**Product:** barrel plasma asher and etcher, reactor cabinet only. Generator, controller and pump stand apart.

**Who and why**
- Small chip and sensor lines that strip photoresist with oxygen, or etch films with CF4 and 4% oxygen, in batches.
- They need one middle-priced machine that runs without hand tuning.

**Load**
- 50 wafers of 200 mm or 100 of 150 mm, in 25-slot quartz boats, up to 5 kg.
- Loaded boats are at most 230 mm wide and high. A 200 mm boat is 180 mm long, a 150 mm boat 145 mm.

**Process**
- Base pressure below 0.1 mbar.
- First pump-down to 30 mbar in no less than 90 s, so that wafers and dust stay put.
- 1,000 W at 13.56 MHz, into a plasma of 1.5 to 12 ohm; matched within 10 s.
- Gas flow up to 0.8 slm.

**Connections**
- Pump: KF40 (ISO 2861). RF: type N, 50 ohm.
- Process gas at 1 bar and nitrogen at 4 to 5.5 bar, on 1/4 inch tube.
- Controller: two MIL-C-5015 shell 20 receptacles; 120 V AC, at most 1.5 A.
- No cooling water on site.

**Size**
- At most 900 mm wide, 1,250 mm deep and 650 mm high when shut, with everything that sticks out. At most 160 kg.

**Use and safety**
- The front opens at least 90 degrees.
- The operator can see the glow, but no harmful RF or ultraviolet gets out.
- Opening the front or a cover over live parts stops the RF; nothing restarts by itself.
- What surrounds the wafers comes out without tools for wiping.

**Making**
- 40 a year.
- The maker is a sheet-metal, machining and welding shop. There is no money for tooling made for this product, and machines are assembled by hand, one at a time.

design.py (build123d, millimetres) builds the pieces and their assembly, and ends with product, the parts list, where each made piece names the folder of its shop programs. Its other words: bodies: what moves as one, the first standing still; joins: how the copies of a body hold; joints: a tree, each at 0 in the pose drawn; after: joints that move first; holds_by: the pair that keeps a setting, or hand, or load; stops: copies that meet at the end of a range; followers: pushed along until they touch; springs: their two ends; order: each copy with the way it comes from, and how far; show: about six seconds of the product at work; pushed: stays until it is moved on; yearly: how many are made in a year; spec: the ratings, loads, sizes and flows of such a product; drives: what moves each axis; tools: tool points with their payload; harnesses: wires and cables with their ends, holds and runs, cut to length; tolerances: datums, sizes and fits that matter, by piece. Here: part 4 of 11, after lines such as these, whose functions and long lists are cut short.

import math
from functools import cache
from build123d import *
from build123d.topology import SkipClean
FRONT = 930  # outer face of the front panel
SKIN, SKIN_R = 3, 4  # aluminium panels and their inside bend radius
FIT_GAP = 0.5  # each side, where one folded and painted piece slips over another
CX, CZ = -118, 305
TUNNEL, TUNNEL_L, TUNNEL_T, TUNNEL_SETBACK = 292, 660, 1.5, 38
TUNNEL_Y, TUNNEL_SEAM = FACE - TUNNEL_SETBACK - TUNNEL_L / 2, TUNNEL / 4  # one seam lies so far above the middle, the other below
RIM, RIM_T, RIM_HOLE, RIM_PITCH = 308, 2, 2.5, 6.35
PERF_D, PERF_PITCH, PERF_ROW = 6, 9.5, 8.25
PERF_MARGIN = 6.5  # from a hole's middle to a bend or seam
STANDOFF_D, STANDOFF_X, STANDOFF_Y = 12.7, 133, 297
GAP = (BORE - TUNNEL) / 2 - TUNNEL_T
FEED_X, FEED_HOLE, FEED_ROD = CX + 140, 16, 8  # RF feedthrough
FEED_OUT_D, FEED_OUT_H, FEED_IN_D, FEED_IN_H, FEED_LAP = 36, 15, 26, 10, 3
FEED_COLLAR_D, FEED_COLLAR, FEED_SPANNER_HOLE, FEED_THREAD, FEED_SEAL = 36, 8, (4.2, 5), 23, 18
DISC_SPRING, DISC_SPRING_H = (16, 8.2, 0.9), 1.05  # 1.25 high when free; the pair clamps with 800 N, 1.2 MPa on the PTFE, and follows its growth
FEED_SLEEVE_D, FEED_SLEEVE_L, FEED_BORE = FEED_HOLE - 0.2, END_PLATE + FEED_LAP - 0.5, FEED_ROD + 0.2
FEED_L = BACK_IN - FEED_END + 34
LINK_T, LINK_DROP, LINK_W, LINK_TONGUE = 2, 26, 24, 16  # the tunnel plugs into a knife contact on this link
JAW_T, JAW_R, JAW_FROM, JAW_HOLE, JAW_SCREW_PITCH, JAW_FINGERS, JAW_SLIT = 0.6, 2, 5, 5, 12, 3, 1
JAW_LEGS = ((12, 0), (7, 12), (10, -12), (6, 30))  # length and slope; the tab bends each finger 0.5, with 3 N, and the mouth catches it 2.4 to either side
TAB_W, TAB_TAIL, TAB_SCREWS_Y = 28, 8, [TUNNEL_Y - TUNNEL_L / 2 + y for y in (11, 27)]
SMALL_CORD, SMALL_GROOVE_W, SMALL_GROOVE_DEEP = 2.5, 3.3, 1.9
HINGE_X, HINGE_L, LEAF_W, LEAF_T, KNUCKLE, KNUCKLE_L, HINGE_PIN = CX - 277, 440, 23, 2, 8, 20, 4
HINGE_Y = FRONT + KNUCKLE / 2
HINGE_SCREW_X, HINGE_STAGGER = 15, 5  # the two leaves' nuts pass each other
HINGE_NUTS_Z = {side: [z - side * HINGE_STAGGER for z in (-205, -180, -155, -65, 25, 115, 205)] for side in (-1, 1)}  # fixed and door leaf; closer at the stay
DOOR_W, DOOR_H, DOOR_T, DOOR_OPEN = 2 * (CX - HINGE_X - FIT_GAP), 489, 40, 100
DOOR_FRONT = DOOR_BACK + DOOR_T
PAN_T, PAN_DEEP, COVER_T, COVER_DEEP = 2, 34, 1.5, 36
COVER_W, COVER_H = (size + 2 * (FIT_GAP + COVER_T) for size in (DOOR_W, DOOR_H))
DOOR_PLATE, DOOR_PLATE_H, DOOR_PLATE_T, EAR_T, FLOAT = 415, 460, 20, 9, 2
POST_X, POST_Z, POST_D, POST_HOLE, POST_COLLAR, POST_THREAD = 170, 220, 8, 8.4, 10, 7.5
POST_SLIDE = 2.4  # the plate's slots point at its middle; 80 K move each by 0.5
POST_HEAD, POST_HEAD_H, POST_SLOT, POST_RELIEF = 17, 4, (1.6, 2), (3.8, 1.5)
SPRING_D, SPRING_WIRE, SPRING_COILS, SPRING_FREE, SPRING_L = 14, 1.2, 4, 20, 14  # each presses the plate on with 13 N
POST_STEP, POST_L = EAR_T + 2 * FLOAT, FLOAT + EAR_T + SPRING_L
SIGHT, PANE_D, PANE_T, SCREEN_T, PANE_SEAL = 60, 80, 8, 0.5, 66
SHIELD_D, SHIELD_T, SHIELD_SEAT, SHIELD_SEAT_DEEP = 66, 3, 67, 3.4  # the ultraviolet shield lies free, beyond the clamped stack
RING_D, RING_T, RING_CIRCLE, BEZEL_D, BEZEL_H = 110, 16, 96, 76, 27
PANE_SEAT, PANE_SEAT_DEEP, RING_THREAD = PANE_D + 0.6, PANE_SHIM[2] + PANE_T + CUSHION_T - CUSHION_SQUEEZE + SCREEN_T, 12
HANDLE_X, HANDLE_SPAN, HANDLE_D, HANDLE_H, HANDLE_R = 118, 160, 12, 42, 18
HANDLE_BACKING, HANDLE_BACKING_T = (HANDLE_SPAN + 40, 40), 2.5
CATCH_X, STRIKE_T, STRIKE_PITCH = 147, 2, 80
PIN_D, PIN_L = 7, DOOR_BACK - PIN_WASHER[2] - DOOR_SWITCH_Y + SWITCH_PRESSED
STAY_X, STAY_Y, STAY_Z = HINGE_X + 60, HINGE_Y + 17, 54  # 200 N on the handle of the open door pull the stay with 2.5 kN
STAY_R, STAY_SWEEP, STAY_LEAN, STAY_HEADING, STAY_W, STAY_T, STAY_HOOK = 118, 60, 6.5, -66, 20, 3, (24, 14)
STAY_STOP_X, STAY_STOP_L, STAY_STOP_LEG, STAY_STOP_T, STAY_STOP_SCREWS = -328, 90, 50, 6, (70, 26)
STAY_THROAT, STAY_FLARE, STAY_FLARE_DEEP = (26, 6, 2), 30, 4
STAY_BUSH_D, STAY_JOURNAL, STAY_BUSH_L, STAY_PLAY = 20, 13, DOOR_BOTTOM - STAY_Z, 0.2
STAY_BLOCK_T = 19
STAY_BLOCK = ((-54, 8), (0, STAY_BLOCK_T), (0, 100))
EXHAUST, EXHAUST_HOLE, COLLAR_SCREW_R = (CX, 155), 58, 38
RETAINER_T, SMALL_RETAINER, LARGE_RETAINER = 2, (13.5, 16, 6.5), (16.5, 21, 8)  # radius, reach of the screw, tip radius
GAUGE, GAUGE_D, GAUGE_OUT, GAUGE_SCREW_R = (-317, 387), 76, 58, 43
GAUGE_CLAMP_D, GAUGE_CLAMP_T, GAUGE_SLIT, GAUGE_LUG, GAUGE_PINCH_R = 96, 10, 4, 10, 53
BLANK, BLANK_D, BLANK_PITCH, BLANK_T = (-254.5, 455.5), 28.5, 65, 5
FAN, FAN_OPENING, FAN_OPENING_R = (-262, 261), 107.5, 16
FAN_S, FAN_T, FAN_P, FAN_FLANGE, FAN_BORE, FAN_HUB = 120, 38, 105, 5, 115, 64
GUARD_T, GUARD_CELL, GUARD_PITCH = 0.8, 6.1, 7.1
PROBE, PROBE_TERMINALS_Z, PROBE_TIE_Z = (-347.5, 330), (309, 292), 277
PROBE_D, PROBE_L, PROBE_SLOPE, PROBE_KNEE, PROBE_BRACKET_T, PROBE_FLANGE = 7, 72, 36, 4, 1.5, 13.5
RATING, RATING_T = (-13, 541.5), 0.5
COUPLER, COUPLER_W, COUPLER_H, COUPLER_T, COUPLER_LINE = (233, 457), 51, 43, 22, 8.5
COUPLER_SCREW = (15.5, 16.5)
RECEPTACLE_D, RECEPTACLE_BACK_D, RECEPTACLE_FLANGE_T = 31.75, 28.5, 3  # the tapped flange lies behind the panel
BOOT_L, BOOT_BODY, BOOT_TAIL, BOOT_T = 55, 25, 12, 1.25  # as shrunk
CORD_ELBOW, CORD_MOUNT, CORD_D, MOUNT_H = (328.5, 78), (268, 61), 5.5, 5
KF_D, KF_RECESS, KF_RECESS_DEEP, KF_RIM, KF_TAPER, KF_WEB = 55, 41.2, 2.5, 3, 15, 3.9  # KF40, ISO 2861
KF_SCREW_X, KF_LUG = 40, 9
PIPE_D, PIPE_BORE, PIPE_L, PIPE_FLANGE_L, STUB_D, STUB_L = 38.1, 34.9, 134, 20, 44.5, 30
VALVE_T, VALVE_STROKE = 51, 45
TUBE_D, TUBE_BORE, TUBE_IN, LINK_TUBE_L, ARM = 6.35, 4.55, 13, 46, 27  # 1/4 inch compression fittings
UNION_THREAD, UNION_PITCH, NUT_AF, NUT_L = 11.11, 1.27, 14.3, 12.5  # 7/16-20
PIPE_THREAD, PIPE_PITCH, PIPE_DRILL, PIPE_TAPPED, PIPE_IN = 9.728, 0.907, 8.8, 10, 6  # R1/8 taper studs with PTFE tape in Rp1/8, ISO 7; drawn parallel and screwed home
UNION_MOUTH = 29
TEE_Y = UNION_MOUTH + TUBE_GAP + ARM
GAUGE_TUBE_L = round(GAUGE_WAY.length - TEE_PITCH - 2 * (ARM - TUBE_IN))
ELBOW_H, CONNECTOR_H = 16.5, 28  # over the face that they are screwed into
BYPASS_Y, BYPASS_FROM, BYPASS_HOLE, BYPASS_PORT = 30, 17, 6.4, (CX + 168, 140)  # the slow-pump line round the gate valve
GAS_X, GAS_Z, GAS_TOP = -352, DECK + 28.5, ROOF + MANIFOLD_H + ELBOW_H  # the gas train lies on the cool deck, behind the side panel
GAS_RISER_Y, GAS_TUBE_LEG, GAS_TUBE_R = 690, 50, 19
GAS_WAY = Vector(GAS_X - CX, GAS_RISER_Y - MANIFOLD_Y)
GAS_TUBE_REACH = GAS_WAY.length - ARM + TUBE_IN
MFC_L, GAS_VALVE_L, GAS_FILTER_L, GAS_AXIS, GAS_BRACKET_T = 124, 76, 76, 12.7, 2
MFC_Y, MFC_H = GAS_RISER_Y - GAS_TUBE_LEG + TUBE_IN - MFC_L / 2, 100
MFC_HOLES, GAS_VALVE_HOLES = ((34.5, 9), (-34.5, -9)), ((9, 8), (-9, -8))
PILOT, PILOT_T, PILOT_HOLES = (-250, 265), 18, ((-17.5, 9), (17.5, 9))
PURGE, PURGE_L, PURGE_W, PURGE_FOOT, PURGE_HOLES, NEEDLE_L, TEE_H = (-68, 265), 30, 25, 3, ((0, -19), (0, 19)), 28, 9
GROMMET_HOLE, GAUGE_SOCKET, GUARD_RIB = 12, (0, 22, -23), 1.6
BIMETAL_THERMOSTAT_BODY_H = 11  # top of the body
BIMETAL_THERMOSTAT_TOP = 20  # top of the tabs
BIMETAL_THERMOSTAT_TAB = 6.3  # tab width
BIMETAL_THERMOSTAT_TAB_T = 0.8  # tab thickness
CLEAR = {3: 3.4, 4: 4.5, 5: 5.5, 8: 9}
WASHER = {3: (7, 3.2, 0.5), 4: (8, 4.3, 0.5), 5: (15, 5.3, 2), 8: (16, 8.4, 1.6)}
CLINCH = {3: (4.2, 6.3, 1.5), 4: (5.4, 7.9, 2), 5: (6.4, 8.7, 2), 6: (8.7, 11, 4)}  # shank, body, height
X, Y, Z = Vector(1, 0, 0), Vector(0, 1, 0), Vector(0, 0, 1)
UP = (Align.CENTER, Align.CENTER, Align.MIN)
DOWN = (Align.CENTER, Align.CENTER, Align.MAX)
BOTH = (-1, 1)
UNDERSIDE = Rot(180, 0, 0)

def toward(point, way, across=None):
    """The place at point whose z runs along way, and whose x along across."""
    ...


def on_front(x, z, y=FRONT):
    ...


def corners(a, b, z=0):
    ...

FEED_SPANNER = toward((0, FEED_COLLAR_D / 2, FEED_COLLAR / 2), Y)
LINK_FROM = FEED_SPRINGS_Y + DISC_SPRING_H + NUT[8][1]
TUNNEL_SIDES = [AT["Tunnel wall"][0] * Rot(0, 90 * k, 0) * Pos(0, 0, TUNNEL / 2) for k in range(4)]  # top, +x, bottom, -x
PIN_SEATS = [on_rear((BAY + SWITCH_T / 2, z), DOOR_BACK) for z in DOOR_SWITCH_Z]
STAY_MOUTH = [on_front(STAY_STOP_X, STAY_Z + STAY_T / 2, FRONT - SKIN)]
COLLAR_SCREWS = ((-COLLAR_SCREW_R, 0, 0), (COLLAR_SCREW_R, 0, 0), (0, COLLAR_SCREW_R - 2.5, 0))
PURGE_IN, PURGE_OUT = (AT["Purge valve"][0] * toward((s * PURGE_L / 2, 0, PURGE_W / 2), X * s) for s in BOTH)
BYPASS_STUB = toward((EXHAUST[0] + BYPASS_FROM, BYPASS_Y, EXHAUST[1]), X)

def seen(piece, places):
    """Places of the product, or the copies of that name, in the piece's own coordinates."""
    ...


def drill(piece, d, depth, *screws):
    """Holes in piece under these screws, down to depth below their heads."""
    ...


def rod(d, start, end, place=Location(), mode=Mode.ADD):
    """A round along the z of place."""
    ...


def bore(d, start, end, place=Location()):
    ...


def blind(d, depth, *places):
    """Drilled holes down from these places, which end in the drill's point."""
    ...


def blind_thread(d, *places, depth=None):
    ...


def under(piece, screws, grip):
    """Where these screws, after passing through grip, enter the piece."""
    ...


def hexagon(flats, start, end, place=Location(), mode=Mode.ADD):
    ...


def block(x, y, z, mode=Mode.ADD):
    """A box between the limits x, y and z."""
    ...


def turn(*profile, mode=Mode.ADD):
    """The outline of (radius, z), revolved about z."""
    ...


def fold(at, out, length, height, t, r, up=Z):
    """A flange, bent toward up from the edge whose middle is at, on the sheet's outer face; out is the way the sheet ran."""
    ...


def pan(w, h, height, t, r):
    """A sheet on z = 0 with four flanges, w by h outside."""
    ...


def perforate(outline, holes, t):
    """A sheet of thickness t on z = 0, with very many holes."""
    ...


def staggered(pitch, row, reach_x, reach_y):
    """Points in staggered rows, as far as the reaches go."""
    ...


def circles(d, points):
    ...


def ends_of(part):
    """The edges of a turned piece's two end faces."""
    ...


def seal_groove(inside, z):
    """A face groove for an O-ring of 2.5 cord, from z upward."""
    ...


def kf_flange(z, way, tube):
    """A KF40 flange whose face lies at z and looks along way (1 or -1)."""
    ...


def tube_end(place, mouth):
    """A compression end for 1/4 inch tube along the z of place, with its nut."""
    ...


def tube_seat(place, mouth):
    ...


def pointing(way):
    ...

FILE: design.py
def make_bimetal_thermostat_tabs():
    with BuildPart() as tabs:
        for s in (-1, 1):
            with Locations((s * 3.9, 0, BIMETAL_THERMOSTAT_BODY_H + BIMETAL_THERMOSTAT_TAB_T / 2)):
                Box(5, BIMETAL_THERMOSTAT_TAB, BIMETAL_THERMOSTAT_TAB_T)
            with Locations((s * 3.4, 0, BIMETAL_THERMOSTAT_BODY_H)):
                Cylinder(1.5, 1.5, align=(Align.CENTER, Align.CENTER, Align.MIN))  # rivet
            with Locations((s * (6.4 - BIMETAL_THERMOSTAT_TAB_T / 2), 0, BIMETAL_THERMOSTAT_BODY_H)):
                Box(BIMETAL_THERMOSTAT_TAB_T, BIMETAL_THERMOSTAT_TAB, BIMETAL_THERMOSTAT_TOP - BIMETAL_THERMOSTAT_BODY_H, align=(Align.CENTER, Align.CENTER, Align.MIN))
            with Locations(Location((s * 6, 0, BIMETAL_THERMOSTAT_TOP - 4), (0, 90, 0))):
                Cylinder(0.9, 3, mode=Mode.SUBTRACT)  # the receptacle snaps in this hole
        chamfer(tabs.edges().group_by(Axis.Z)[-1].filter_by(Axis.X), 1)
    return tabs.part


@cache
def make_ring(outside, inside, length):
    """Plain spacers, bushes, washers and tubes."""
    with BuildPart() as ring:
        rod(outside, 0, length)
        bore(inside, 0, length)
    return ring.part


@cache
def make_face_seal(inside):
    with BuildPart() as seal:
        with Locations((0, 0, SMALL_GROOVE_DEEP / 2)):
            Torus((inside + SMALL_CORD) / 2, SMALL_CORD / 2)
    return seal.part


@cache
def make_outer_feedthrough_bush():
    with BuildPart() as bush:
        rod(FEED_OUT_D, 0, FEED_OUT_H)
        rod(FEED_SLEEVE_D, -FEED_SLEEVE_L, 0)
        chamfer(ends_of(bush), 0.5)
        bore(FEED_BORE, -FEED_SLEEVE_L, FEED_OUT_H)
        seal_groove(FEED_SEAL, 0)
        seal_groove(FEED_SEAL, FEED_OUT_H - SMALL_GROOVE_DEEP)
    return bush.part


@cache
def make_inner_feedthrough_bush():
    with BuildPart() as bush:  # laps over the sleeve of the outer bush
        rod(FEED_IN_D, 0, FEED_IN_H)
        chamfer(ends_of(bush), 0.5)
        bore(FEED_HOLE, 0, FEED_LAP)
        bore(FEED_BORE, 0, FEED_IN_H)
    return bush.part


@cache
def make_feedthrough_rod():
    with BuildPart() as stud:
        rod(FEED_COLLAR_D, 0, FEED_COLLAR)
        rod(FEED_ROD, FEED_COLLAR, FEED_L)  # M8 at its end
        chamfer(ends_of(stud), 0.8)
        blind(*FEED_SPANNER_HOLE, FEED_SPANNER)  # a hook spanner DIN 1810 B holds it while the nuts are turned
        blind_thread(4, UNDERSIDE)
    return stud.part


@cache
def make_disc_spring():
    outside, inside, t = DISC_SPRING
    with BuildPart() as spring:  # at its fitted height
        turn((outside / 2, 0), (outside / 2, t), (inside / 2, DISC_SPRING_H), (inside / 2, DISC_SPRING_H - t))
    return spring.part


@cache
def make_tunnel_link():
    edge = CX + TUNNEL / 2 - FEED_X - 2 * LINK_T
    with BuildPart() as link:
        with BuildSketch(Plane.XZ):
            Circle(9)
            with Locations((edge, 0)):
                Rectangle(9 + edge, LINK_DROP + LINK_W / 2, align=Align.MAX)
            Circle(4.25, mode=Mode.SUBTRACT)
        extrude(amount=-LINK_T)
        fold((edge, 0, -LINK_DROP), X, LINK_W, LINK_TONGUE, LINK_T, LINK_T, Y)
        drill("Tunnel link", CLEAR[3], JAW_T + LINK_T, "Jaw screw")
    return link.part


@cache
def make_contact_jaw():
    knees = [Vector()]
    for length, slope in JAW_LEGS:
        knees.append(knees[-1] + Vector(length, 0).rotate(Axis.Z, slope))
    with BuildPart() as jaw:  # mill-hardened strip, drawn as it is bent; two of them grip the tunnel's contact tab
        with BuildSketch(Plane.XZ):
            with BuildLine():
                FilletPolyline(*knees, radius=JAW_R)
                offset(amount=JAW_T, side=Side.LEFT)
            make_face()
        extrude(amount=LINK_W / 2, both=True)
        with BuildSketch():
            with Locations((knees[1].X + 2, 0)), GridLocations(0, (LINK_W + JAW_SLIT) / JAW_FINGERS, 1, JAW_FINGERS - 1):
                Rectangle(knees[-1].X, JAW_SLIT, align=(Align.MIN, Align.CENTER))
        extrude(amount=LINK_W, both=True, mode=Mode.SUBTRACT)
        drill("Contact jaw", CLEAR[3], JAW_T, "Jaw screw")
    return jaw.part


@cache
def make_contact_tab():
    with BuildPart() as tab:  # stays on the tunnel, which is pushed in until this meets the link's tongue
        with BuildSketch():
            RectangleRounded(TAB_SCREWS_Y[-1] + TAB_TAIL - LINK_FROM - LINK_TONGUE, TAB_W, 2, align=(Align.MIN, Align.CENTER))
        extrude(amount=LINK_T)
        drill("Contact tab", CLEAR[4], LINK_T, "Tab spring washer")
    return tab.part


def tunnel_flats():
    """The three flats of a half tunnel: the side that each lies on, its limits across, and its holes by diameter."""
    flat = TUNNEL / 2 - TUNNEL_T
    feet = {CLEAR[4]: [point[:2] for point in corners(2 * STANDOFF_X, 2 * STANDOFF_Y)]}
    standoffs = {CLEAR[4]: [(0, s * STANDOFF_Y) for s in BOTH], CLINCH[4][0]: [(LINK_DROP, y - TUNNEL_Y) for y in TAB_SCREWS_Y]}
    for side, low, high, fixings in ((-1, TUNNEL_SEAM, flat, {}), (0, -flat, flat, feet), (1, -flat, TUNNEL_SEAM, standoffs)):
        field = [point for point in staggered(PERF_PITCH, PERF_ROW, flat, TUNNEL_L / 2 - 10) if low + PERF_MARGIN <= point[0] <= high - PERF_MARGIN
                 and all(math.dist(point, other) > PERF_D / 2 + 5 for points in fixings.values() for other in points)]
        yield side, low, high, fixings | {PERF_D: field}


def tunnel_flat(side, low, high, holes):
    outline = Wire.make_rect(high - low, TUNNEL_L - 2 * RIM_T, Plane(((low + high) / 2, 0, 0)))
    with BuildPart() as flat:
        perforate(outline, [hole for d, points in holes.items() for hole in circles(d, points)], TUNNEL_T)
    return seen("Tunnel wall", TUNNEL_SIDES)[side] * flat.part


@cache
def make_tunnel_wall():
    """One of two like halves, which are butt-welded along the side walls."""
    t = TUNNEL_T
    with BuildPart() as bends:
        with BuildSketch(Plane.XZ):
            RectangleRounded(TUNNEL + 2 * t, TUNNEL + 2 * t, 2 * t)
            RectangleRounded(TUNNEL, TUNNEL, t, mode=Mode.SUBTRACT)
            with Locations(*[(s * TUNNEL / 2, TUNNEL / 2) for s in BOTH]):
                Rectangle(2 * t, 2 * t, mode=Mode.INTERSECT)
        extrude(amount=TUNNEL_L / 2 - RIM_T, both=True)
    with SkipClean():
        return bends.part.fuse(*[tunnel_flat(*flat) for flat in tunnel_flats()], glue=True)


@cache
def make_tunnel_rim():
    row, count = (RIM + TUNNEL) / 4, int(TUNNEL / 2 / RIM_PITCH + 0.5)
    side = [Vector(k * RIM_PITCH, row) for k in range(1 - count, count)] + [Vector(row - 0.5, row - 0.5)]
    with BuildSketch() as outline:
        RectangleRounded(RIM, RIM, 4)
        RectangleRounded(TUNNEL, TUNNEL, TUNNEL_T, mode=Mode.SUBTRACT)
    with BuildPart() as rim:
        holes = circles(RIM_HOLE, [tuple(point.rotate(Axis.Z, 90 * k)) for k in range(4) for point in side])
        perforate(outline.face().outer_wire(), [*outline.face().inner_wires(), *holes], RIM_T)
    return rim.part


def tunnel_standoff(length):
    with BuildPart() as standoff:
        rod(STANDOFF_D, 0, length)
        chamfer(standoff.edges().filter_by(GeomType.CIRCLE).sort_by(Axis.Z)[-1], 1)
        blind_thread(4, UNDERSIDE)
    return standoff.part


@cache
def make_tunnel_foot():
    return tunnel_standoff(GAP)


@cache
def make_tunnel_side_standoff():
    return tunnel_standoff(GAP - 1)


# Door

def hinge_leaf(side, first):
    """One leaf of the shut piano hinge, with every second knuckle."""
    rolls = [-HINGE_L / 2 + k * KNUCKLE_L for k in range(first, HINGE_L // KNUCKLE_L, 2)]
    block((0, LEAF_W), sorted((side * KNUCKLE / 2, side * (KNUCKLE / 2 - LEAF_T))), (-HINGE_L / 2, HINGE_L / 2))
    Cylinder(KNUCKLE / 2, HINGE_L)
    with Locations(*[(0, 0, z + KNUCKLE_L / 2) for z in rolls]):
        Box(KNUCKLE + 0.6, KNUCKLE + 1, KNUCKLE_L + 0.1 * first, mode=Mode.SUBTRACT)
    with Locations(*[toward((HINGE_SCREW_X, 0, z), Y * side) for z in HINGE_NUTS_Z[side]]):
        Cylinder(CLINCH[4][1] / 2, KNUCKLE / 2, align=UP)
        Cylinder(2, KNUCKLE, mode=Mode.SUBTRACT)  # M4


@cache
def make_hinge_fixed_leaf():
    with BuildPart() as leaf:
        hinge_leaf(-1, 1)
        Cylinder(HINGE_PIN / 2 - 0.03, HINGE_L)
    return leaf.part


@cache
def make_hinge_door_leaf():
    with BuildPart() as leaf:
        hinge_leaf(1, 0)
        Cylinder(HINGE_PIN / 2 + 0.02, HINGE_L, mode=Mode.SUBTRACT)
    return leaf.part


@cache
def make_door_pan():
    me = "Door pan"
    with BuildPart() as door:
        pan(DOOR_W, DOOR_H, PAN_DEEP, PAN_T, PAN_T)
        with BuildSketch():
            RectangleRounded(DOOR_PLATE + 4, DOOR_PLATE + 4, 2)
        extrude(amount=PAN_T, mode=Mode.SUBTRACT)
        drill(me, CLEAR[4], PAN_T, "Hinge door screw", "Door magnet screw", PIN_SEATS, "Stay block screw")
        drill(me, CLEAR[4], STAY_BLOCK_T + PAN_T, "Hinge block screw")
        drill(me, CLINCH[4][0], PAN_T, "Door cover nut")
        drill(me, CLINCH[5][0], PAN_T, "Door post nut")
        drill(me, CLEAR[8], PAN_T, "Stay bush")
    return door.part


@cache
def make_door_cover():
    me = "Door cover"
    with BuildPart() as cover:
        pan(COVER_W, COVER_H, COVER_DEEP, COVER_T, COVER_T)
        drill(me, BEZEL_D + 2, COVER_T, [on_front(CX, CZ, DOOR_FRONT)])
        drill(me, CLEAR[4] + 0.5, COVER_T, "Door cover screw")
        drill(me, CLEAR[5], HANDLE_BACKING_T + COVER_T, "Handle screw")
        with BuildSketch(*seen(me, "Stay bush")):
            with Locations((0, 10)):
                SlotCenterToCenter(20, STAY_BUSH_D + 2, rotation=90)
        extrude(amount=COVER_T + 2 * FIT_GAP, mode=Mode.SUBTRACT)
    return cover.part


@cache
def make_door_plate():
    with BuildPart() as plate:
        with BuildSketch():
            RectangleRounded(DOOR_PLATE, DOOR_PLATE_H, 6)
        extrude(amount=DOOR_PLATE_T)
        for s in BOTH:  # rebates leave an ear above and below the sealing face
            block((-DOOR_PLATE, DOOR_PLATE), sorted((s * DOOR_PLATE / 2, s * DOOR_PLATE_H)), (0, DOOR_PLATE_T - EAR_T), Mode.SUBTRACT)
        bore(SIGHT, 0, DOOR_PLATE_T)
        seal_groove(PANE_SEAL, DOOR_PLATE_T - SMALL_GROOVE_DEEP)
        with BuildSketch(Plane.XY.offset(DOOR_PLATE_T)):
            for x, y, _ in corners(2 * POST_X, 2 * POST_Z):
                with Locations((x, y)):
                    SlotCenterToCenter(POST_SLIDE, POST_HOLE, rotation=math.degrees(math.atan2(y, x)))
        extrude(amount=-EAR_T, mode=Mode.SUBTRACT)
        blind_thread(4, *under("Door plate", "Window screw", RING_T), depth=RING_THREAD)
    return plate.part


@cache
def make_door_post():
    top = POST_L + POST_HEAD_H
    with BuildPart() as post:
        rod(5, -POST_THREAD, -POST_RELIEF[1])  # M5
        rod(POST_RELIEF[0], -POST_RELIEF[1], 0)
        rod(POST_D, 0, POST_STEP)
        rod(POST_COLLAR, POST_STEP, POST_L)
        rod(POST_HEAD, POST_L, top)
        chamfer(ends_of(post), 0.5)
        with Locations((0, 0, top)):
            Box(POST_HEAD, *POST_SLOT, align=DOWN, mode=Mode.SUBTRACT)
    return post.part


@cache
def make_door_spring():
    return make_ring(SPRING_D, SPRING_D - 2 * SPRING_WIRE, SPRING_L)


def disc(d, t):
    with BuildPart() as pane:
        rod(d, 0, t)
    return pane.part


@cache
def make_window():
    return disc(PANE_D, PANE_T)


@cache
def make_window_shield():
    return disc(SHIELD_D, SHIELD_T)


@cache
def make_window_screen():
    field = [point for point in staggered(5, 4.33, SIGHT / 2, SIGHT / 2) if math.hypot(*point) < SIGHT / 2 - 1]
    with BuildPart() as screen:
        perforate(Wire.make_circle(PANE_D / 2), circles(4, field), SCREEN_T)
    return screen.part


@cache
def make_window_ring():
    with BuildPart() as ring:
        rod(RING_D, 0, RING_T)
        rod(BEZEL_D, RING_T, BEZEL_H)
        bore(SIGHT, 0, BEZEL_H)
        chamfer(ring.edges().group_by(Axis.Z)[-1], 1)
        bore(PANE_SEAT, 0, PANE_SEAT_DEEP)
        bore(SHIELD_SEAT, 0, PANE_SEAT_DEEP + SHIELD_SEAT_DEEP)
        drill("Window ring", CLEAR[4], RING_T, "Window screw")
    return ring.part


@cache
def make_door_handle():
    half, high = HANDLE_SPAN / 2, HANDLE_H - HANDLE_D / 2
    with BuildPart() as handle:
        with BuildLine(Plane.XZ):
            FilletPolyline((-half, 0), (-half, high), (half, high), (half, 0), radius=HANDLE_R)
        with BuildSketch():
            with Locations((-half, 0)):
                Circle(HANDLE_D / 2)
        sweep()
        blind_thread(5, *under("Door handle", "Handle screw", HANDLE_BACKING_T + COVER_T))
    return handle.part


@cache
def make_handle_backing():
    with BuildPart() as backing:  # spreads a push on the handle over the thin cover
        with BuildSketch():
            RectangleRounded(*HANDLE_BACKING, 8)
        extrude(amount=HANDLE_BACKING_T)
        drill("Handle backing", CLEAR[5], HANDLE_BACKING_T, "Handle screw")
    return backing.part


@cache
def make_door_magnet():
    with BuildPart() as magnet:
        rod(20, 0, KNUCKLE - STRIKE_T)
        bore(4, 0, 5)
    return magnet.part


@cache
def make_strike_plate():
    with BuildPart() as strike:
        with BuildSketch():
            RectangleRounded(26, STRIKE_PITCH + 16, 4)
        extrude(amount=STRIKE_T)
        drill("Strike plate", CLEAR[4], STRIKE_T, "Strike screw")
    return strike.part


@cache
def make_interlock_pin():
    with BuildPart() as pin:
        rod(PIN_D, 0, PIN_L)
        chamfer(ends_of(pin)[-1], 0.5)
        blind_thread(4, UNDERSIDE)
    return pin.part


@cache
def make_door_stay():
    """Its x lies along the front panel when the door is open."""
    hinge = Vector(HINGE_X, HINGE_Y)
    pivot = hinge + (Vector(STAY_X, STAY_Y) - hinge).rotate(Axis.Z, DOOR_OPEN)
    with BuildPart() as stay:
        with BuildSketch():
            with BuildLine(mode=Mode.PRIVATE) as middle:
                CenterArc(Vector(0, -STAY_R).rotate(Axis.Z, -STAY_LEAN), STAY_R, 90 - STAY_LEAN - STAY_SWEEP, STAY_SWEEP)
            SlotArc(middle.edge(), STAY_W)
            with Locations(Vector(STAY_STOP_X + STAY_THROAT[0] / 2, FRONT - SKIN - STAY_STOP_T) - pivot):  # the hook that stops the door
                RectangleRounded(*STAY_HOOK, 2, align=(Align.CENTER, Align.MAX))
        extrude(amount=STAY_T, dir=Z)
        bore(STAY_JOURNAL + STAY_PLAY, 0, STAY_T)
    return stay.part


@cache
def make_stay_stop():
    (mouth,), length = seen("Stay stop", STAY_MOUTH), (-STAY_STOP_L / 2, STAY_STOP_L / 2)
    with BuildPart() as stop:  # bright angle; it guides the stay, and leads the hook's pull into the base
        block(length, (0, STAY_STOP_LEG), (0, STAY_STOP_T))
        block(length, (0, STAY_STOP_T), (0, STAY_STOP_LEG))
        with BuildSketch(Plane(mouth).offset(-STAY_FLARE_DEEP)) as throat:
            RectangleRounded(*STAY_THROAT)
        extrude(amount=STAY_FLARE_DEEP, taper=-STAY_FLARE, mode=Mode.SUBTRACT)
        extrude(throat.sketch, STAY_FLARE_DEEP - STAY_STOP_T, mode=Mode.SUBTRACT)
        drill("Stay stop", CLEAR[5], STAY_STOP_T, "Stay stop screw")
    return stop.part

@cache
def make_stay_block():
    with BuildPart() as anchor:  # leads the stay's pull into the door pan and the hinge
        block(*STAY_BLOCK)
        chamfer(anchor.edges().filter_by(Axis.X).sort_by(Axis((0, 0, 0), (0, 1, 1)))[0], PAN_T)
        drill("Stay block", CLEAR[4], STAY_BLOCK_T, "Hinge block screw")
        blind_thread(8, *under("Stay block", "Stay bush", PAN_T))
        blind_thread(4, *under("Stay block", "Stay block screw", PAN_T))
    return anchor.part


@cache
def make_stay_bush():
    with BuildPart() as bush:  # clamped to the door; its wide collar keeps it from tipping under the stay's pull
        rod(STAY_BUSH_D, 0, STAY_BUSH_L - STAY_T - STAY_PLAY)
        rod(STAY_JOURNAL, 0, STAY_BUSH_L)
        bore(WASHER[8][1], 0, STAY_BUSH_L)
    return bush.part


# Vacuum line

@cache
def make_exhaust_pipe():
    with BuildPart() as pipe:
        add(make_ring(PIPE_D, PIPE_BORE, PIPE_L - 2 * PIPE_FLANGE_L))
        bore(BYPASS_HOLE, -BYPASS_FROM, PIPE_D, *seen("Exhaust pipe", [BYPASS_STUB]))
    return pipe.part


@cache
def make_exhaust_flange():
    with BuildPart() as flange:  # KF40, butt-welded to the pipe
        rod(PIPE_D, 0, PIPE_FLANGE_L)
        kf_flange(0, -1, PIPE_D)
        bore(PIPE_BORE, 0, PIPE_FLANGE_L)
    return flange.part


@cache
def make_collar_half():
    with BuildPart() as collar:
        with BuildSketch():
            Circle(COLLAR_SCREW_R + 8)
            with Locations((0, -8)):
                Rectangle(100, 50, align=(Align.CENTER, Align.MAX), mode=Mode.SUBTRACT)
            Rectangle(EXHAUST_HOLE + 2, 20, align=(Align.CENTER, Align.MAX), mode=Mode.SUBTRACT)
            Circle(PIPE_D / 2 + 0.2, mode=Mode.SUBTRACT)
            with Locations(*COLLAR_SCREWS):
                Circle(CLEAR[4] / 2, mode=Mode.SUBTRACT)
        extrude(amount=SKIN)
    return collar.part


@cache
def make_gate_valve_body():
    with BuildPart() as body:
        with BuildSketch():
            with Locations((24, 0)):
                RectangleRounded(120, 72, 12)
        extrude(amount=11, both=True)
        rod(STUB_D, -VALVE_T / 2, VALVE_T / 2)
        for s in BOTH:
            kf_flange(s * VALVE_T / 2, s, STUB_D)
        block((76, 88), (-40, 40), (-24, 24))  # bonnet
        rod(46, 88, 186, pointing(X))  # cylinder, with the closing spring
        rod(12, 0, 41, toward((96, 0, 0), Y))  # air inlet
        bore(TUBE_D, 27, 41, toward((96, 0, 0), Y))
        bore(PIPE_BORE + 3, -VALVE_T / 2, VALVE_T / 2)
        block((-24, 24 + VALVE_STROKE), (-24.2, 24.2), (-4.1, 4.1), Mode.SUBTRACT)
        bore(8.1, 0, 100, pointing(X))
        bore(40.1, 92, 180, pointing(X))
    return body.part


@cache
def make_gate_valve_gate():
    with BuildPart() as gate:
        rod(48, -4, 4)
        rod(7.9, 0, 104, pointing(X))
        rod(40, 104, 114, pointing(X))  # piston
    return gate.part


@cache
def make_centring_ring():
    with BuildPart() as ring:
        rod(41, -4, 4)
        rod(42, -KF_WEB / 2, KF_WEB / 2)
        bore(40, -4, 4)
    return ring.part


@cache
def make_centring_ring_seal():
    with BuildPart() as seal:
        Torus(23.5, 2.5)
    return seal.part


@cache
def make_kf_clamp_half(hole):
    inner, root = ((r, KF_WEB / 2 + KF_RIM + math.tan(math.radians(KF_TAPER)) * (KF_D / 2 - r)) for r in (23.5, 29.5))
    with BuildPart() as clamp:
        Cylinder(35, 16)
        Box(2 * KF_SCREW_X + 14, 2 * KF_LUG, 16)
        turn((0, -inner[1]), (inner[0], -inner[1]), (root[0], -root[1]), root, inner, (0, inner[1]), mode=Mode.SUBTRACT)
        bore(47, -8, 8)
        block((-60, 60), (-40, 1), (-8, 8), Mode.SUBTRACT)
        for s in BOTH:
            bore(hole, 0, KF_LUG, toward((s * KF_SCREW_X, 0, 0), Y))
    return clamp.part


# Gas, purge and gauge lines

def retainer(radius, reach, tip):
    lean = math.asin((radius - tip) / reach)
    s, c = math.sin(lean), math.cos(lean)
    with BuildPart() as plate:  # its hexagon keeps the union from turning
        with BuildSketch():
            Circle(radius)
            Polygon((radius * s, -radius * c), (reach + tip * s, -tip * c), (reach + tip * s, tip * c), (radius * s, radius * c), align=None)
            with Locations((reach, 0)):
                Circle(tip)
                Circle(CLEAR[3] / 2, mode=Mode.SUBTRACT)
            RegularPolygon(8.1, 6, major_radius=False, mode=Mode.SUBTRACT)
        extrude(amount=RETAINER_T)
    return plate.part


@cache
def make_small_retainer():
    return retainer(*SMALL_RETAINER)


@cache
def make_large_retainer():
    return retainer(*LARGE_RETAINER)


@cache
def make_bulkhead_union():
    with BuildPart() as union:
        rod(UNION_THREAD, 4 - UNION_MOUTH, 16)
        hexagon(15.9, 0, 5.5)
        bore(TUBE_BORE, -UNION_MOUTH, 16)
        bore(TUBE_D, -UNION_MOUTH, TUBE_IN - UNION_MOUTH)
        bore(TUBE_D, 7, 16)
    return union.part


@cache
def make_tube_nut(hole):
    with BuildPart() as nut:
        hexagon(NUT_AF, 0, NUT_L)
        turn((0, 0), (7.1, 0), (8.4, 0.8), (8.4, NUT_L - 3.5), (6, NUT_L), (0, NUT_L), mode=Mode.INTERSECT)
        bore(UNION_THREAD, 0, NUT_L - 4)
        if hole:
            bore(hole, 0, NUT_L)
    return nut.part


@cache
def make_link_tube():
    return make_ring(TUBE_D, TUBE_BORE, LINK_TUBE_L)


@cache
def make_gas_tube():
    top = Z * (GAS_TOP - GAS_Z)
    with BuildPart() as tube:  # its long legs give as the chamber grows
        with BuildLine():
            FilletPolyline(-Y * GAS_TUBE_LEG, (0, 0, 0), top, top - GAS_WAY.normalized() * GAS_TUBE_REACH, radius=GAS_TUBE_R)
        with BuildSketch(Plane.XZ.offset(GAS_TUBE_LEG)):
            Circle(TUBE_D / 2)
            Circle(TUBE_BORE / 2, mode=Mode.SUBTRACT)
        sweep()
    return tube.part


@cache
def make_gauge_tube():
    return make_ring(TUBE_D, TUBE_BORE, GAUGE_TUBE_L)


def fitting(ways, shoulder=0):
    """A forged fitting with tube ends along ways; with a shoulder, an R1/8 stud that far down z."""
    with BuildPart() as body:
        Box(13, 13, 13)
        for way in ways:
            tube_end(pointing(way), ARM)
        if shoulder:
            rod(12.5, -shoulder, 0)
            rod(PIPE_THREAD, -shoulder - PIPE_IN, 0)
            bore(TUBE_BORE - 0.2, -shoulder - PIPE_IN, 0)
        for way in ways:
            tube_seat(pointing(way), ARM)
    return body.part


@cache
def make_gauge_tee():
    return fitting((X, -X, Z))


@cache
def make_gauge_elbow():
    return fitting((X, Z))


@cache
def make_purge_tee():
    return fitting((X, Z), TEE_H)


@cache
def make_male_elbow():
    return fitting((X,), ELBOW_H)


@cache
def make_bypass_connector():
    with BuildPart() as body:
        rod(PIPE_THREAD, -PIPE_IN, 0)
        hexagon(NUT_AF, 0, 7)
        tube_end(Location(), CONNECTOR_H)
        tube_seat(Location(), CONNECTOR_H)
        bore(TUBE_BORE, -PIPE_IN, 0)
    return body.part


@cache
def make_purge_valve():
    with BuildPart() as valve:
        Box(PURGE_L, 46, PURGE_FOOT, align=UP)
        Box(PURGE_L, PURGE_W, PURGE_W, align=UP)
        rod(28, PURGE_W, 60)  # coil
        hexagon(12, 60, 65)
        for port in seen("Purge valve", [PURGE_IN, PURGE_OUT]):
            bore(3, -PURGE_L / 2, 0, port)
            bore(PIPE_THREAD, -8, 0, port)
        drill("Purge valve", CLEAR[3], PURGE_FOOT, "Purge valve screw")
    return valve.part


@cache
def make_needle_valve():
    with BuildPart() as valve:
        rod(PIPE_THREAD, -PIPE_IN, 0)
        block((-8, 8), (-8, 8), (0, NEEDLE_L))
        hexagon(12, 8, 18, toward((0, 0, 12), X))
        rod(5, 18, 26, toward((0, 0, 12), X))
        rod(16, 26, 36, toward((0, 0, 12), X))  # knob, locked once it is set
        bore(3, -PIPE_IN, NEEDLE_L)
        bore(PIPE_THREAD, NEEDLE_L - 8, NEEDLE_L)
    return valve.part


@cache
def make_pilot_valve():
    with BuildPart() as valve:
        block((-30, 30), (-13.5, 13.5), (0, PILOT_T))
        block((30, 65), (-13.5, 15), (0.5, 17.5))  # coil
        block((38, 58), (15, 38.5), (1, 17))  # its plug
        for x, way in ((0, Y), (-8, -Y)):  # push-in outlet and supply
            rod(12, 0, 31, toward((x, 0, 9), way))
            bore(TUBE_D, 17, 31, toward((x, 0, 9), way))
        rod(11, 0, 24, toward((8, 0, 9), -Y))  # silencer
        drill("Pilot valve", 3.3, 18, "Pilot valve screw")
    return valve.part


def gas_block(length, width, over, holes):
    """The flow block of a gas unit on z = 0, with a tube end at each side and two M4 underneath."""
    Box(length, width, 2 * GAS_AXIS, align=UP)
    for s in BOTH:
        tube_end(toward((0, 0, GAS_AXIS), X * s), over / 2)
    for s in BOTH:
        tube_seat(toward((0, 0, GAS_AXIS), X * s), over / 2)
    for hole in holes:
        bore(4, 0, 7, Pos(*hole))


@cache
def make_flow_controller():
    with BuildPart() as controller:
        block((-38, 38), (-12.5, 12.5), (2 * GAS_AXIS, MFC_H))
        fillet(controller.edges().filter_by(Axis.Y).group_by(Axis.Z)[-1], 4)
        block((-15.5, 15.5), (-6, 6), (MFC_H, MFC_H + 6))  # D-sub
        gas_block(80, 26, MFC_L, MFC_HOLES)
    return controller.part


@cache
def make_gas_valve():
    with BuildPart() as valve:
        gas_block(34, 26, GAS_VALVE_L, GAS_VALVE_HOLES)
        rod(25, 2 * GAS_AXIS, 62)  # coil
        hexagon(12, 62, 67)
    return valve.part


@cache
def make_gas_filter():
    with BuildPart() as body:  # guards the seats of valve and flow controller
        hexagon(19, -17, -1)
        hexagon(19, 1, 17)
        for way in (Z, -Z):
            tube_end(pointing(way), GAS_FILTER_L / 2)
        for way in (Z, -Z):
            tube_seat(pointing(way), GAS_FILTER_L / 2)
    return body.part


@cache
def make_gas_bracket():
    t = GAS_BRACKET_T
    with BuildPart() as bracket:
        block((-t, 0), (-98, 98), (2 * t, 46))
        fold((0, 0, 2 * t), -Z, 196, 24, t, t, -X)
        drill("Gas bracket", CLEAR[4] + 0.5, t, "Gas bracket screw", "Gas unit screw")
    return bracket.part


@cache
def make_vacuum_switch():
    with BuildPart() as switch:
        rod(TUBE_D, 0, 22)
        hexagon(NUT_AF, 22, 30)
        rod(38, 30, 44)
        rod(30, 44, 66)
        for s in BOTH:
            block((-2.4, 2.4), (s * 7 - 0.25, s * 7 + 0.25), (66, 74))
        bore(TUBE_BORE, 0, 34)
    return switch.part


@cache
def make_pressure_gauge():
    tip = TEE_Y - ARM + TUBE_IN
    with BuildPart() as gauge:
        rod(GAUGE_D, -16, GAUGE_OUT - 8)
        rod(GAUGE_D - 4, -16, GAUGE_OUT - 5)
        rod(TUBE_D, -tip, 0)
        with Locations(GAUGE_SOCKET):  # supply and signal, JST XH
            Box(12.4, 5.8, 7, align=UP)
        bore(TUBE_BORE, -tip, -10)
        for turned in (8, 48):  # zero and span trimmers
            bore(4, GAUGE_D / 2 - 4, GAUGE_D, Rot(0, 0, turned) * toward((0, 0, 38), X))
    return gauge.part


@cache
def make_gauge_clamp():
    reach = GAUGE_PINCH_R + 6
    with BuildPart() as clamp:  # slackened, it lets the gauge out through the rear panel
        with BuildSketch() as outline:
            Circle(GAUGE_CLAMP_D / 2)
            Rectangle(reach, 2 * GAUGE_LUG, align=(Align.MIN, Align.CENTER))
            fillet(outline.vertices().filter_by_position(Axis.X, 0, GAUGE_CLAMP_D / 2), 2)
            Circle(GAUGE_D / 2 + 0.05, mode=Mode.SUBTRACT)
            Rectangle(reach, GAUGE_SLIT, align=(Align.MIN, Align.CENTER), mode=Mode.SUBTRACT)
        extrude(amount=GAUGE_CLAMP_T)
        drill("Gauge clamp", 3, SKIN + GAUGE_CLAMP_T, "Gauge screw")  # M3
        drill("Gauge clamp", CLEAR[4], GAUGE_LUG, "Gauge clamp screw")
        drill("Gauge clamp", 4, 2 * GAUGE_LUG, "Gauge clamp screw")  # M4
    return clamp.part


GAUGE_TERMINALS = ((13.5, 13.5), (17, 5.5), (12, 0), (-20, -7))


@cache
def make_pressure_gauge_cap():
    with BuildPart() as cap:
        rod(GAUGE_D, GAUGE_OUT - 8, GAUGE_OUT)
        fillet(cap.edges().filter_by(GeomType.CIRCLE).sort_by(Axis.Z)[-1], 1.5)
        bore(GAUGE_D - 7, GAUGE_OUT - 0.6, GAUGE_OUT)
        bore(GAUGE_D - 4, GAUGE_OUT - 8, GAUGE_OUT - 5)
        bore(56, GAUGE_OUT - 5, GAUGE_OUT - 3.5)
        for spot in GAUGE_TERMINALS:
            bore(3, GAUGE_OUT - 8, GAUGE_OUT, Pos(*spot))
    return cap.part


@cache
def make_pressure_gauge_terminals():
    with BuildPart() as terminals:
        rod(56, GAUGE_OUT - 5, GAUGE_OUT - 3.5)
        for x, y in GAUGE_TERMINALS:
            rod(3, GAUGE_OUT - 5, GAUGE_OUT, Pos(x, y))
            rod(6, GAUGE_OUT - 0.6, GAUGE_OUT + 2, Pos(x, y))
            block((x - 3, x + 3), (y - 0.4, y + 0.4), (GAUGE_OUT + 1, GAUGE_OUT + 2), Mode.SUBTRACT)
    return terminals.part


# Rear panel fittings

@cache
def make_fan_guard():
    reach = FAN_OPENING / 2 + 1
    with BuildSketch() as cell:
        RegularPolygon(GUARD_CELL / 2, 6, major_radius=False)
    screws = corners(FAN_P, FAN_P)
    field = [(x, y) for y, x in staggered(GUARD_PITCH, GUARD_PITCH * math.sin(math.radians(60)), reach, reach + 1)
             if all(math.dist((x, y), screw[:2]) > 8 for screw in screws)]
    with BuildPart() as guard:
        perforate(Wire.make_rect(FAN_S + 4, FAN_S + 4), [Pos(*point) * cell.wire() for point in field] + circles(CLEAR[4], screws), GUARD_T)
    return guard.part


@cache
def make_fan_frame():
    with BuildPart() as frame:
        with BuildSketch(Plane.XY, Plane.XY.offset(FAN_T - FAN_FLANGE)):
            RectangleRounded(FAN_S, FAN_S, 6)
            with GridLocations(FAN_P, FAN_P, 2, 2):
                Circle(2.15, mode=Mode.SUBTRACT)
        extrude(amount=FAN_FLANGE)
        rod(FAN_S - 0.4, 0, FAN_T)
        bore(FAN_BORE, 0, FAN_T)
        rod(FAN_HUB, 0, FAN_FLANGE)
        with PolarLocations(45, 3, -90):  # struts
            Box(28, 5, FAN_FLANGE, align=UP)
        rod(8, FAN_FLANGE, 25)  # spindle
        with Locations(*[(s * 4, -FAN_S / 2 - 3, FAN_T - 10) for s in BOTH]):  # tabs
            Box(2.8, 9, 0.5)
    return frame.part


@cache
def make_fan_rotor():
    low, high, tip = FAN_FLANGE + 0.4, FAN_T - 0.5, FAN_BORE / 2 - 1.5
    with BuildPart() as blade:
        for r, lean in ((FAN_HUB / 2 - 6, 48), (tip + 2, 28)):
            c, s = math.cos(math.radians(lean)), math.sin(math.radians(lean))
            half = 13 / s
            with BuildSketch(Plane((r, 0, (low + high) / 2), (0, c, s), (1, 0, 0))):
                with BuildLine():
                    ThreePointArc((-half, 0), (0, half * 0.14 + 1.3), (half, 0))
                    ThreePointArc((half, 0), (0, half * 0.14), (-half, 0))
                make_face()
        loft()
        rod(2 * tip, low, high, mode=Mode.INTERSECT)
    with BuildPart() as rotor:
        rod(FAN_HUB, low, high)
        fillet(rotor.edges().group_by(Axis.Z)[-1], 2.5)
        with PolarLocations(0, 5):
            add(blade.part)
        bore(8.06, low, 25)
    return rotor.part


@cache
def make_inner_fan_guard():
    with BuildPart() as guard:
        with BuildSketch():
            for radius in range(57, 14, -7):
                Circle(radius + GUARD_RIB / 2)
                Circle(radius - GUARD_RIB / 2, mode=Mode.SUBTRACT)
            Circle(9)
            for s in BOTH:
                Rectangle(FAN_P * math.sqrt(2), 2 * GUARD_RIB, rotation=45 * s)
            with GridLocations(FAN_P, FAN_P, 2, 2):
                Circle(CLEAR[4] / 2 + 2 * GUARD_RIB)
                Circle(CLEAR[4] / 2, mode=Mode.SUBTRACT)
        extrude(amount=GUARD_RIB)
    return guard.part


@cache
def make_blanking_plate():
    with BuildPart() as plate:
        with BuildSketch():
            SlotOverall(BLANK_PITCH + 16, BLANK_D + 9.5, rotation=90)
        extrude(amount=BLANK_T)
        drill("Blanking plate", 4, SKIN + BLANK_T, "Blanking screw")  # M4
    return plate.part


@cache
def make_rating_plate():
    with BuildPart() as plate:
        with BuildSketch():
            RectangleRounded(92, 30, 2)
        extrude(amount=RATING_T)
    return plate.part


@cache
def make_probe_bracket():
    t, low = PROBE_BRACKET_T, PROBE_TIE_Z - PROBE[1] - 5
    with BuildPart() as bracket:
        block((-4.5, 6.5), (low, 7), (0, t))
        fillet(bracket.edges().filter_by(Axis.Z).group_by(Axis.X)[-1], 3)
        fold((-4.5, (low + 7) / 2, 0), -X, 7 - low, PROBE_FLANGE, t, t)
        block((-8, -5), (low + 4, low + 8), (4.5, 6.5), Mode.SUBTRACT)  # for the tie
        drill("Probe bracket", CLEAR[4], t, "Probe bracket screw", "Probe terminal")
    return bracket.part


@cache
def make_temperature_probe():
    slope = Vector(1, 0).rotate(Axis.Z, -PROBE_SLOPE)
    knee = Vector(0, -PROBE_KNEE)
    with BuildPart() as probe:
        with BuildLine():
            FilletPolyline((0, 8), knee, knee + slope * (PROBE_L - 32), radius=6)
        with BuildSketch(Plane.XZ.offset(-8)):
            Circle(PROBE_D / 2)
        sweep()
        rod(5, PROBE_L - 33, PROBE_L, toward(knee, slope, Z))
        for start, z in zip((Vector(-1.5, 7, -1), Vector(1.45, 7, 1)), PROBE_TERMINALS_Z):  # its two wires lie against the terminals
            way = Vector(1.45, z - PROBE_TIE_Z, start.Z) - start
            rod(0.8, 0, way.length + 1.5, toward(start, way.normalized(), Z))
    return probe.part


@cache
def make_probe_tie():
    wide = PROBE_D + PROBE_BRACKET_T
    with BuildPart() as tie:
        with BuildSketch():
            with Locations((-PROBE_BRACKET_T / 2, 0)):
                RectangleRounded(wide + 2, PROBE_D + 2, 1)
                Rectangle(wide, PROBE_D, mode=Mode.SUBTRACT)
        extrude(amount=1.5, both=True)
        block((PROBE_D / 2 + 0.5, PROBE_D / 2 + 5.5), (-2.5, 2.5), (-2.5, 2.5))
    return tie.part


@cache
def make_probe_band():
    with BuildPart() as band:
        rod(PROBE_D + 2, 0, 3.5)
        block((-2.5, 2.5), (PROBE_D / 2, PROBE_D / 2 + 4), (-0.5, 4))
        bore(PROBE_D, -1, 5)
    return band.part


@cache
def make_feedthrough_terminal():
    with BuildPart() as terminal:  # its pin is insulated from its body; drawn in one piece
        hexagon(6, 0, 3)
        rod(4, -5, 0)
        rod(3.5, 3, 6)
        rod(1.3, -11, 12)
    return terminal.part


@cache
def make_directional_coupler():
    ports = (toward((COUPLER_W / 2, COUPLER_LINE, COUPLER_T / 2), X), toward((-COUPLER_W / 2, COUPLER_LINE, COUPLER_T / 2), -X),
             toward((0, 3.5 - COUPLER_H / 2, COUPLER_T / 2), -Y))
    with BuildPart() as port:  # type N
        turn((0, 0), (6.5, 0), (6.5, 6), (7.94, 6), (7.94, 17), (6.5, 20), (4.1, 20), (4.1, 11), (1.5, 11), (1.5, 19), (0, 19))
    with BuildPart() as coupler:
        Box(COUPLER_W, COUPLER_H, COUPLER_T, align=UP)
        fillet(coupler.edges().filter_by(Axis.Z), 1.5)
        with Locations(*ports):
            add(port.part)
        with Locations(*ports[:2]):
            Box(20, 20, 2, align=UP)
        drill("Directional coupler", CLEAR[3], COUPLER_T, "Coupler screw")
        for s in BOTH:  # the screws of its lid
            x, y = s * COUPLER_SCREW[0], s * COUPLER_SCREW[1]
            rod(6, COUPLER_T, COUPLER_T + 1.8, Pos(x, y))
            block((x - 3, x + 3), (y - 0.4, y + 0.4), (COUPLER_T + 0.8, COUPLER_T + 2), Mode.SUBTRACT)
    return coupler.part


@cache
def make_rf_jack():
    with BuildPart() as jack:  # type N, 5/8-24
        turn((5, -12), (7.94, -12), (7.94, 0), (10, 0), (10, 3.5), (6.9, 3.5), (6.9, 6), (7.94, 6), (7.94, 16.5), (6.9, 17.5), (6.9, 19), (4.1, 19), (4.1, 9), (5, 9))
    return jack.part


@cache
def make_rf_jack_insulator():
    with BuildPart() as insulator:
        rod(10, -12, 9)
        bore(3, -12, 9)
    return insulator.part


@cache
def make_rf_jack_contact():
    with BuildPart() as contact:
        rod(3, -23, 15)
        bore(1.7, 9, 15)
    return contact.part


@cache
def make_receptacle_shell():
    with BuildPart() as shell:
        with BuildSketch(Plane.XY.offset(-SKIN)):
            RectangleRounded(38, 38, 4)
        extrude(amount=-RECEPTACLE_FLANGE_T)
        rod(RECEPTACLE_BACK_D, -13, 0)
        rod(RECEPTACLE_D, -SKIN, 19)  # 1 1/4-18
        chamfer(shell.edges().group_by(Axis.Z)[-1], 0.8)
        bore(25, -13, 19)
        bore(28.6, 6.5, 19)
        bore(26.5, -4, -1)  # retains the insert
        block((-1, 1), (13, 15), (8, 18))  # polarising key
        drill("Receptacle shell", 3, SKIN + RECEPTACLE_FLANGE_T, "Receptacle screw")  # M3
    return shell.part


@cache
def make_receptacle_insert():
    with BuildPart() as insert:
        rod(25, -13, 6.5)
        rod(28.6, 6.5, 8)
        rod(26.5, -4, -1)
        for radius, count in ((4.2, 5), (9.5, 12)):
            with PolarLocations(radius, count, 90):
                Cylinder(0.8, 34)
    return insert.part


@cache
def make_receptacle_boot():
    shell, cable, neck = RECEPTACLE_BACK_D / 2, CORD_D / 2, BOOT_L - BOOT_TAIL
    with BuildPart() as boot:  # slipped on the cable before the cups are soldered, then shrunk on shell and jacket
        turn((shell, 0), (shell + BOOT_T, 0), (shell + BOOT_T, BOOT_BODY + 0.5), (cable + BOOT_T, neck + 0.5), (cable + BOOT_T, BOOT_L), (cable, BOOT_L), (cable, neck), (shell, BOOT_BODY))
    return boot.part
